I visited a chain of clinical and research laboratories that spins, stores and freezes liquid samples. They want a sterile, single-use 50 mL centrifuge tube with a conical bottom and a screw cap. Volume is 10 million a year.

**What it must fit**
- Racks, rotor pockets and bucket adapters have round holes of 30.2 to 31 mm, and heating blocks 29.8 mm, all up to 85 mm deep. Rack pitch is 36 mm.
- Rotor seats are conical, about 70° included and 15 mm deep.
- Their decappers grip caps 34 to 35.5 mm across and 13 mm high, and take an overall length of 115 mm, give or take 2 mm.

**What it must do**
- Show the volume every 2.5 mL from 5 to 50 mL, readable with the cap on and right to within 1 mL.
- Spin at 10,000 x g with 45 mL in it. The pockets support cone and barrel.
- Freeze to -80 °C, shut, with 45 mL of watery sample.
- Warm to 70 °C, shut, with water closed in at 20 °C. It must not leak upside down.
- Close by gloved hand in two turns or fewer, with no more than 0.7 N·m.
- Weigh under 15 g empty, since every one is thrown away.

The outside is wiped with 70% ethanol or dilute bleach. Sterilising is by gamma rays, about 25 kGy, after wrapping.

The maker is a clean-room plastics moulder that also prints. It has no machine that seals film, so wrapping is done elsewhere and is not part of this job. At this volume nothing can be assembled by hand.

# The design

**Fitting 50 mL between the block and the cap**

The tightest hole is the 29.8 mm heating block, and the cap hides the top of the tube. The 50 mL line has to stay below the skirt, so wall thickness, length and volume are one problem.

I make the barrel 29.3 mm under the thread, which leaves 0.25 mm a side in the block. It narrows to 27.7 mm where the cone begins, about half a degree of draft, so that a long tube leaves a one-piece cavity. The cone is 15.5 mm long with a 6.5 mm flat tip, 69° included, to suit the 70° seats.

Could the wall carry the spin by itself? With 45 mL in, water stands about 78 mm above the cone's inner shoulder. At 10,000 x g that is 7.6 MPa, and the hoop stress in a 1.1 mm wall is 7.6 × 12.75 / 1.1 = 88 MPa. Polypropylene yields at about 30 MPa, so a self-supporting wall would need more than 3 mm. The bore would shrink to about 23 mm, and 50 mL would need a column of about 120 mm. That is longer than the product may be. The pocket has to carry the pressure, once the wall has swelled out to it.

A 1.5 mm wall is the milder alternative. It adds about 3 g, which breaks the 15 g limit, and takes about 3 mL from the inside, which pushes the 50 mL line some 6 mm up under the cap. I stay at 1.1 mm. The tube is 114 mm long, and its 50 mL level lies 102.2 mm above the tip. The skirt ends at 103 mm, so the line's edge clears it by 0.6 mm.

The cone holds 3.1 mL, so the 5 mL line falls on the barrel. There are 19 lines, long and short in turn. Each height is calculated from the tapered inside, because 5 mL takes 9.7 mm of height low down and 8.7 mm near the top. Bare lines would have to be counted, up to 19 of them, so each of the ten long ones has its numeral, about 3 mm high. Centred on its line, the 50 would reach more than half a millimetre under the skirt, so every numeral hangs from the top of its line. Lines and numerals are moulded 0.05 mm deep and printed white in one pass.

**Staying shut from -80 to 70 °C**

Water shut in at 20 °C and warmed to 70 °C gives about 0.17 bar from the air and 0.29 bar from vapour, so 0.46 bar. I design for 0.7 bar, which is roughly what 80 °C gives. Freezing matters too. The shut tube holds about 56.5 mL. When 45 mL turns to ice it grows by about 4 mL and squeezes the air from 11.5 to 7.4 mL, which gives about 0.4 bar.

A soft liner in the cap would seal this easily. It is also a third piece to make and insert 10 million times, and another material against the sample. A bare rim on a flat ceiling needs no extra piece, but any unevenness in two hard faces is a leak. I choose a thin plug ring, moulded under the cap's ceiling, that wedges into the bore.

The cap is HDPE, which stays tough in the cold. Polypropylene would shrink in step with the tube, but it is about half as stiff again, and the plug's drag would rise with it. HDPE shrinks more than the tube: about 0.00005 per °C × 100 °C × 27.6 mm = 0.14 mm on the diameter. Allowing 0.1 mm of error on each moulding, I need more than 0.34 mm of squeeze. The plug is 27.6 mm across where it meets the 27.2 mm bore, so the squeeze is 0.4 mm and 0.06 mm remains at worst, before creep. A 0.2 mm squeeze could leave a gap.

The ring is 5 mm deep and 0.95 mm thick at its root, thinning to about 0.8 mm above the nose, so it bends instead of jamming. The nose has a 30° lead-in and is 27.0 mm across at its end. The tube's mouth flares from 27.2 mm, 4 mm down, to 28.2 mm at the rim. This guides the plug in and leaves its root free.

A second seal works the other way. A short land in the cap, 29.25 mm across, fits the outside of the lip without play. In the cold it shrinks 0.14 mm onto the lip as the plug slackens, though with both mouldings 0.1 mm off the loose way, 0.06 mm of play remains. The rim meeting the ceiling is the stop. The neck thread ends 1 mm short of the end of the cap's thread, and the skirt hangs free, so nothing else lands first.

The cap's top is 2 mm thick. Under 0.7 bar its bending stress is between 0.75 and 1.24 × 0.07 × 13.6² / 2², so 2.4 to 4 MPa. At 1 mm the stress would be four times that and the doming eight times. Doming tips the plug's nose inward, off the bore.

**The thread and the hand**

The cap must rise 6.5 mm before the thread lets go. A single 2.5 mm thread would take 2.6 turns, over the limit. Two starts give a 5 mm lead and 1.3 turns. The lead angle is atan(5 / (π × 31.2)) = 2.9°, well under a friction angle of about 8.5°, so the cap does not unwind by itself. The thread is round, 31.2 mm across, and drawn as a plain cylinder on both pieces.

I estimate that the plug presses on the bore with about 150 N all round, still to be measured. Its drag is then 150 × 0.15 × 13.6 = 306 N·mm, and the rest of the hand's effort seats the rim. Forty ribs, 0.4 mm high, give gloves and grippers a hold.

**What moulding asks**

Both pieces are injection moulded. With 16 cavities and a 12 s cycle, 10 million take about 2,100 hours.

The tube is medical polypropylene stabilised against radiation, gated at the centre of the tip so that the melt flows evenly round the core. Only the thread needs split inserts; lip, rim and bore carry no parting line. The barrel shrinks about 0.22 mm a side once the core is out, so the core must leave first if the 0.05 mm lines and numerals are to come free of the solid cavity. A trial cavity has to prove it.

The cap is gated in the middle of its top, and a threaded core unscrews from it. The land is therefore nowhere wider than the thread's 29.5 mm crests. The ribs keep the cap from turning meanwhile. Skirt and ribs have 0.6° of draft, and the plug has no undercut.

There are no bought parts in the product. The order is: mould and cool both pieces, print the tube, screw on the cap with a torque-limited chuck until the rim seats, test samples for leaks and spin, then send out for wrapping and irradiation.

**Check against the brief**

- Holes: met as moulded. The barrel is 29.3 mm at its widest, in 29.8 mm. Whether a tube still enters the block after a hard spin depends on the sleeve described under Spin, and is to be tested with it.
- Seats: the cone is about 1.3° sharper than the seat. If the seat narrows from a full 30.2 mm, its floor is 30.2 - 2 × 15 × tan 35° = 9.2 mm wide, so the 6.5 mm tip lands first and the cone hangs over 1 mm clear. The laboratories must give the floor's width, and the sleeve may have to line the seat too. Seating is to be tested.
- Rack pitch: met, with 1.4 mm between caps.
- Decapper: met. The cap is 34.6 mm across its band, about 34.3 to 34.5 mm over the ribs below the rounded edge, and 13 mm high. Overall length is 116 mm.
- Scale: met by calculation. The lines are close enough: a bore 0.1 mm off shifts 50 mL by 0.4 mL, and a line's width is worth 0.29 mL. To be confirmed by weighing. The ten long lines have numerals, all clear of the skirt. The ink has to be tested against the ethanol and bleach wipes.
- Spin: missed as the tube stands, and the weakest claim. The 12,000 x g in the program is the usual rating of such tubes, not a result for this one. The cone's mean bearing pressure is 5,700 N / 603 mm² = 9.5 MPa, which is modest. But the barrel's lower end must stretch 9% to touch a 30.2 mm pocket and 12% in a 31 mm one, so it will probably yield and stay swollen. Before release a reusable sleeve, tapered to suit the barrel and sized to the pocket, must fill that gap, and filled tubes must come through 10,000 x g in it and still enter the block. It is one more thing for the laboratories to buy and clean, and they have yet to agree to it. Its sizes and material have still to be worked out: a 30.2 mm pocket, 85 mm deep, leaves it a wall of at most 0.6 mm at the mouth and 1.2 mm at the cone, and a 31 mm pocket needs a thicker one. The model doesn't have this sleeve.
- Freezing: 0.06 mm of squeeze is left at worst on a fresh plug. Creep can use that up: if half the squeeze relaxes, the loosest plug keeps 0.1 mm against 0.14 mm of shrink. The set after storage must be measured, and the squeeze raised to cover it. Leakage is to be tested, as are knocks, since polypropylene is brittle at -80 °C.
- Warming to 70 °C, upside down: to be tested.
- Closing: 1.3 turns, met. Torque is set at 0.6 N·m, to be tested with the tightest plugs.
- Mass: met, 13.4 g.
- Wiping and gamma: both plastics suit ethanol and dilute bleach. Strength after 25 kGy is to be tested. Sterility isn't shown until that dose is validated on wrapped tubes.

I accept some limits. The tube cannot stand alone. The print must register with the moulded lines and numerals. A full 50 mL frozen shut would reach about 2 bar, so 45 mL is the limit. There is no pressure relief, so the cap must be loosened to heat ethanol, and the HDPE cap rules out autoclaving the closed product.

design.py (build123d, millimetres) builds the pieces and their assembly, and ends with product, the parts list, where each made piece names the folder of its shop programs. Its other words: bodies: what moves as one, the first standing still; joints: a tree, each at 0 in the pose drawn; holds_by: the pair that keeps a setting, or hand, or load; stops: copies that meet at the end of a range; order: each copy with the way it comes from, and how far; show: about six seconds of the product at work; stands: false if it is held, hung or bolted down; comes_out: pulls right out; tube: a soft hose that may be pinched shut; yearly: how many are made in a year; spec: the ratings, loads, sizes and flows of such a product; lead: screwed in along its way.

FILE: design.py
"""50 mL conical centrifuge tube with a plug-seal screw cap."""
from math import atan, degrees, pi, radians, tan

from build123d import *



# Tube. Barrel, cone and cap mate with racks, blocks and rotors as "tube 50".
TUBE_LENGTH = 114
BARREL_D = 29.3  # under the thread
SHOULDER_D = 27.7  # where the cone begins: half a degree of draft
CONE_LENGTH = 15.5
TIP_D = 6.5
BLEND_R = 0.6  # tip and shoulder
WALL = 1.1
BORE_D = 27.2  # where the plug seals; the bore has half a degree of draft all the way down
FLARE, FLARE_DEPTH = 0.5, 4  # the mouth leads the plug in and leaves it free to bend
RIM_D = 29.25  # outside, at the top of the drafted lip
SEAL_Z = TUBE_LENGTH - FLARE_DEPTH

# The thread follows no standard. It is right-hand and round, with play; both halves are drawn plain at one diameter
THREAD_D, MINOR_D = 31.2, 29.5
PITCH, STARTS = 2.5, 2
TURNS = 1.3  # from free to shut
LIP = 2  # plain neck between thread and rim
RUN_OUT = 0.6  # ramp at each end of the thread
LEAD = PITCH * STARTS
THREAD_TOP = TUBE_LENGTH - LIP
THREAD_FOOT = THREAD_TOP - TURNS * LEAD
NECK_FOOT, LIP_FOOT = THREAD_FOOT - RUN_OUT, THREAD_TOP + RUN_OUT

FIRST_ML, STEP_ML = 5, 2.5
NOMINAL_ML = 50  # the last line, just clear of the shut cap's skirt
TICK_WIDTH, TICK_R, TICK_DEPTH = 0.5, 0.15, 0.05  # the printed lines are engraved, so faintly that they strip from a one-piece cavity
LONG_ARC, SHORT_ARC = 60, 52  # degrees round the barrel; all lines end flush on one side
NUMERAL_SIZE, NUMERAL_ARC = 4, 14  # font size, and degrees from the end of a long line to the middle of its numeral

# Cap
CAP_D = 34.6
CAP_HEIGHT = 13
CAP_EDGE_R = 2
BAND = 1  # plain edge of the skirt, on which the ribs end
SKIRT_D = 33.7  # between the ribs, at the band
RIBS, RIB_R, RIB_HEIGHT = 40, 0.8, 0.4
DRAFT = 0.6
CAP_TOP = 2  # stiff enough to keep the plug on the bore when warm and under pressure
CAP_MOUTH_D = 31.6  # plain, centres the cap before the thread takes
CAP_CHAMFER = 0.5
ROOT_R = 0.2  # both sides of the plug
SKIRT_DEPTH = CAP_HEIGHT - CAP_TOP

# Inner seal: a thin plug ring under the ceiling, which wedges into the bore before the rim seats
SQUEEZE = 0.4  # on the diameter: 0.06 is left after 0.1 on each moulding and 0.14 of shrink at -80 C, all together
PLUG_TAPER = 1  # degrees a side
PLUG_DEPTH, PLUG_WALL = 5, 0.95  # the wall at its root
NOSE, NOSE_ANGLE = 0.5, 30  # lead-in

# Outer seal: a land that hugs the lip, and shrinks 0.14 onto it at -80 C.
# The cap's thread runs right up to it, and it is nowhere wider than MINOR_D, so that the core unscrews
LAND, LAND_ENTRY = 1, 0.5  # its depth under the ceiling, and how much of that leads the rim in

# The inside: the outer cone and barrel, one wall further in
BARREL_SLOPE = (BARREL_D - SHOULDER_D) / 2 / (NECK_FOOT - CONE_LENGTH)
CONE_SLOPE = (SHOULDER_D - TIP_D) / 2 / CONE_LENGTH
KNEE_R, KNEE_Z = SHOULDER_D / 2 - WALL, CONE_LENGTH + WALL * tan(atan(CONE_SLOPE) / 2)
FLOOR_R = KNEE_R - (KNEE_Z - WALL) * CONE_SLOPE


def level(ml):
    """The height above the tip at which the tube holds so many mL."""
    in_cone = pi / 3 * (KNEE_Z - WALL) * (FLOOR_R**2 + FLOOR_R * KNEE_R + KNEE_R**2)
    slope = (BORE_D / 2 - KNEE_R) / (SEAL_Z - KNEE_Z)
    r = (KNEE_R**3 + 3 * slope * (1000 * ml - in_cone) / pi) ** (1 / 3)
    return KNEE_Z + (r - KNEE_R) / slope


def make_numerals():
    """What is engraved beside the long lines, as deep as they are."""
    core = [(0, CONE_LENGTH), (SHOULDER_D / 2 - TICK_DEPTH, CONE_LENGTH), (BARREL_D / 2 - TICK_DEPTH, NECK_FOOT), (0, NECK_FOOT)]
    with BuildPart() as numerals:
        with BuildSketch(Plane.YZ.rotated((0, 0, -LONG_ARC / 2 - NUMERAL_ARC))):
            for ml in range(FIRST_ML, NOMINAL_ML + 1, round(2 * STEP_ML)):
                with Locations((0, level(ml) + TICK_WIDTH / 2)):  # hung from the top of the line, clear of the skirt
                    Text(str(ml), NUMERAL_SIZE, align=(Align.CENTER, Align.MAX))
        extrude(amount=BARREL_D / 2 + WALL)
        with BuildSketch(Plane.XZ):
            Polygon(*core, align=None)
        revolve(axis=Axis.Z, mode=Mode.SUBTRACT)
    return numerals.part


def make_tube():
    """Along z, with the tip at the origin and the graduation toward +x."""
    outside = [(0, 0), (TIP_D / 2, 0), (SHOULDER_D / 2, CONE_LENGTH), (BARREL_D / 2, NECK_FOOT)]
    neck = [(THREAD_D / 2, THREAD_FOOT), (THREAD_D / 2, THREAD_TOP), (BARREL_D / 2, LIP_FOOT), (RIM_D / 2, TUBE_LENGTH)]
    inside = [(BORE_D / 2 + FLARE, TUBE_LENGTH), (BORE_D / 2, SEAL_Z), (KNEE_R, KNEE_Z), (FLOOR_R, WALL), (0, WALL)]
    numerals = make_numerals()
    with BuildPart() as tube:
        with BuildSketch(Plane.XZ) as section:
            Polygon(*outside, *neck, *inside, align=None)
            fillet([v for v in section.vertices() if v.X > 0 and v.Y < NECK_FOOT - WALL], BLEND_R)
        revolve(axis=Axis.Z)

        # Graduation
        for i in range(round((NOMINAL_ML - FIRST_ML) / STEP_ML) + 1):
            z = level(FIRST_ML + i * STEP_ML)
            r = SHOULDER_D / 2 + (z - CONE_LENGTH) * BARREL_SLOPE
            arc = SHORT_ARC if i % 2 else LONG_ARC
            with BuildSketch(Plane.XZ.rotated((0, 0, LONG_ARC / 2 - arc))):
                with Locations((r - TICK_DEPTH + TICK_R, z)):
                    SlotOverall(TICK_WIDTH, 2 * TICK_R, rotation=90)
            revolve(axis=Axis.Z, revolution_arc=arc, mode=Mode.SUBTRACT)
        add(numerals.solids(), mode=Mode.SUBTRACT)
    return tube.part


def make_cap():
    """Along z, with the origin on the ceiling, where the tube's rim seats."""
    edge, thread_foot = -SKIRT_DEPTH, THREAD_FOOT - TUBE_LENGTH
    lean, wedge = tan(radians(DRAFT)), tan(radians(PLUG_TAPER))
    root_r = (BORE_D + SQUEEZE) / 2 + FLARE_DEPTH * wedge
    nose_r = root_r - (PLUG_DEPTH - NOSE) * wedge
    mouth = [(0, edge), (CAP_MOUTH_D / 2 + CAP_CHAMFER, edge), (CAP_MOUTH_D / 2, edge + CAP_CHAMFER),
             (CAP_MOUTH_D / 2 - (thread_foot - edge) * lean, thread_foot - RUN_OUT)]
    thread = [(THREAD_D / 2, thread_foot), (THREAD_D / 2, -LAND)]
    land = [(MINOR_D / 2, -LAND), (RIM_D / 2, LAND_ENTRY - LAND), (RIM_D / 2, 0)]
    plug = [(root_r, 0), (nose_r, NOSE - PLUG_DEPTH), (nose_r - NOSE * tan(radians(NOSE_ANGLE)), -PLUG_DEPTH),
            (root_r - PLUG_WALL + PLUG_DEPTH * lean, -PLUG_DEPTH), (root_r - PLUG_WALL, 0), (0, 0)]
    with BuildPart() as cap:
        # Band, skirt and grip ribs
        with BuildSketch(Plane.XY.offset(edge)):
            Circle(CAP_D / 2)
        extrude(amount=BAND)
        with BuildSketch(Plane.XY.offset(edge + BAND)):
            Circle(SKIRT_D / 2)
        extrude(amount=CAP_HEIGHT - BAND, taper=DRAFT)
        with BuildSketch(Plane.XY.offset(edge + BAND)):
            with PolarLocations(SKIRT_D / 2 + RIB_HEIGHT - RIB_R, RIBS):
                Circle(RIB_R)
        extrude(amount=CAP_HEIGHT - BAND, taper=DRAFT)

        # Rounded top edge, into which the ribs run out
        with BuildSketch(Plane.XZ) as outline:
            with Locations((0, edge)):
                Rectangle(CAP_D / 2, CAP_HEIGHT, align=Align.MIN)
            fillet(outline.vertices().group_by(Axis.Y)[-1].sort_by(Axis.X)[-1], CAP_EDGE_R)
        revolve(axis=Axis.Z, mode=Mode.INTERSECT)

        # Mouth, thread, land and the room round the plug
        with BuildSketch(Plane.XZ) as room:
            Polygon(*mouth, *thread, *land, *plug, align=None)
            fillet([v for v in room.vertices().group_by(Axis.Y)[-1] if 0 < v.X < BORE_D / 2 + FLARE], ROOT_R)
        revolve(axis=Axis.Z, mode=Mode.SUBTRACT)
    return cap.part


THREAD = {"d": THREAD_D, "pitch": PITCH, "starts": STARTS}
NECK_THREAD = {"male": True, **THREAD, "from": [0, 0, THREAD_TOP], "to": [0, 0, THREAD_FOOT]}
CAP_THREAD = {"male": False, **THREAD, "from": [0, 0, THREAD_FOOT - TUBE_LENGTH], "to": [0, 0, -LAND]}

ROLL = 18
BAND_Z = TUBE_LENGTH - SKIRT_DEPTH
TILT = degrees(atan((CAP_D - SHOULDER_D) / 2 / (BAND_Z - CONE_LENGTH)))
LYING = Rot(0, TILT - 90, 0) * Pos(CAP_D / 2, 0, -BAND_Z) * Rot(0, 0, ROLL)
AXIS = list(Plane(LYING).z_dir)

# The cap's travel, in degrees from shut
SEATED = 15  # rim, land and thread are loaded up to here
SEALED = 360 * (PLUG_DEPTH - NOSE - FLARE_DEPTH) / LEAD  # the plug bears on the bore up to here
UNPLUGGED = SEALED + 360 * SQUEEZE / 2 / FLARE * FLARE_DEPTH / LEAD  # its nose is free of the flare
FREE = 360 * TURNS  # the thread lets go
LIFT = 12  # mm, straight off from there

# Torque at the ribs, N mm. The plug presses on the bore with 150 N all round; the hand sets TIGHT, which seats the rim
PLUG_LOAD, FRICTION = 150, 0.15
PLUG_DRAG = round(PLUG_LOAD * FRICTION * BORE_D / 2)
TIGHT, RUNNING = 600, 5
RELAXED = 0.5  # what is left on opening, once the plastic has relaxed

WEIGHT, CAP_WEIGHT = 0.13, 0.03  # N, empty
BAR = 0.7  # what water that is shut in at 20 C reaches at 80 C
HOLE_DEPTH = 85  # of a rack or rotor


def place(x, y, z):
    return list((LYING * Pos(x, y, z)).position)


RIBS_AT = place(0, CAP_D / 2, TUBE_LENGTH - SKIRT_DEPTH / 2)
BARREL_AT = place(0, BARREL_D / 2, BAND_Z - 25)
ON_THE_CAP = {"grip": "Cap-1", "at": RIBS_AT, "hold": "Tube-1"}
SCREWING = {"joint": "unscrew", **ON_THE_CAP, "by": [["Cap-1", "Tube-1"]],
            "source": "plug drag worked; closing at the top of the usual 100 to 600 N mm and opening at half, not measured"}
LIFTING = {"mate": "tube 50", **ON_THE_CAP, "by": ["weight"], "source": "worked"}

if __name__ == "__main__":
    assembly = Compound(children=[
        LYING * make_tube(),  # Tube-1
        LYING * Pos(0, 0, TUBE_LENGTH) * make_cap(),  # Cap-1
    ])

product = {
    "name": "50 mL conical centrifuge tube",
    "yearly": 10_000_000,
    "pieces": {
        "Tube": {"folder": "tube", "material": "PP medical", "finish": "clear", "threads": [NECK_THREAD]},
        "Cap": {"folder": "cap", "material": "HDPE", "finish": "#f26a0a plastic", "threads": [CAP_THREAD]},
    },
    "bodies": {"tube": ["Tube-1"], "cap": ["Cap-1"]},
    "joints": [{"name": "unscrew", "type": "screw", "on": "tube", "moves": "cap", "at": place(0, 0, TUBE_LENGTH), "axis": AXIS,
                "pitch": LEAD, "range": [0, FREE], "comes_out": True, "holds_by": ["Cap-1", "Tube-1"]}],
    "stops": [{"joint": "unscrew", "at": 0, "between": ["Cap-1", "Tube-1"]}],  # rim on ceiling
    "order": [{"put": ["Tube-1"]},
              {"put": ["Cap-1"], "path": [[a * TURNS * LEAD for a in AXIS], [a * LIFT for a in AXIS]], "lead": LEAD, "at": place(0, 0, TUBE_LENGTH)}],
    "show": [{"move": {"unscrew": FREE}, "seconds": 3}, {"move": {"unscrew": 0}, "seconds": 3}],
    "stands": False,  # a hand, rack or rotor holds it
    "spec": {
        "mates": [["Tube-1", "tube 50"]],
        "wetted": ["Tube-1", "Cap-1"],
        "meets": ["water", "ethanol", "bleach"],
        "range_c": [-80, 80],  # with the HDPE cap on, which is loosened to heat solvents; the open tube bears the autoclave
        "bar": BAR,
        "rcf": 12000,
        "size": [TUBE_LENGTH + CAP_TOP, CAP_D, CAP_D],
        "grams": 13.4,
        "loads": [{"in": "Tube-1", "bar": BAR}],
        "acts": [
            {"act": "lift", "mate": "bench", "grip": "Tube-1", "at": BARREL_AT, "from": 0, "to": 100,
             "by": ["weight"], "curve": [[0, WEIGHT], [100, WEIGHT]], "source": "worked"},
            {"act": "screw cap open", **SCREWING, "from": 0, "to": FREE,
             "curve": [[0, RELAXED * TIGHT], [SEATED, RELAXED * PLUG_DRAG], [SEALED, RELAXED * PLUG_DRAG], [UNPLUGGED, RUNNING], [FREE, RUNNING]]},
            {"act": "take cap off", **LIFTING, "from": 0, "to": LIFT, "curve": [[0, CAP_WEIGHT], [LIFT, CAP_WEIGHT]]},
            {"act": "put cap on", **LIFTING, "from": LIFT, "to": 0, "curve": [[LIFT, -CAP_WEIGHT], [0, -CAP_WEIGHT]]},
            {"act": "screw cap close", **SCREWING, "from": FREE, "to": 0,
             "curve": [[FREE, RUNNING], [UNPLUGGED, RUNNING], [SEALED, PLUG_DRAG], [SEATED, PLUG_DRAG], [0, TIGHT]]},
            {"act": "tube into hole", "mate": "tube 50 hole", "grip": "Cap-1", "at": RIBS_AT, "from": HOLE_DEPTH, "to": 0,
             "by": ["weight"], "curve": [[HOLE_DEPTH, -WEIGHT], [0, -WEIGHT]], "source": "worked"},
            {"act": "tube from hole", "mate": "tube 50 hole", "grip": "Cap-1", "at": RIBS_AT, "from": 0, "to": HOLE_DEPTH,
             "by": ["weight"], "curve": [[0, WEIGHT], [HOLE_DEPTH, WEIGHT]], "source": "worked"},
        ],
    },
}
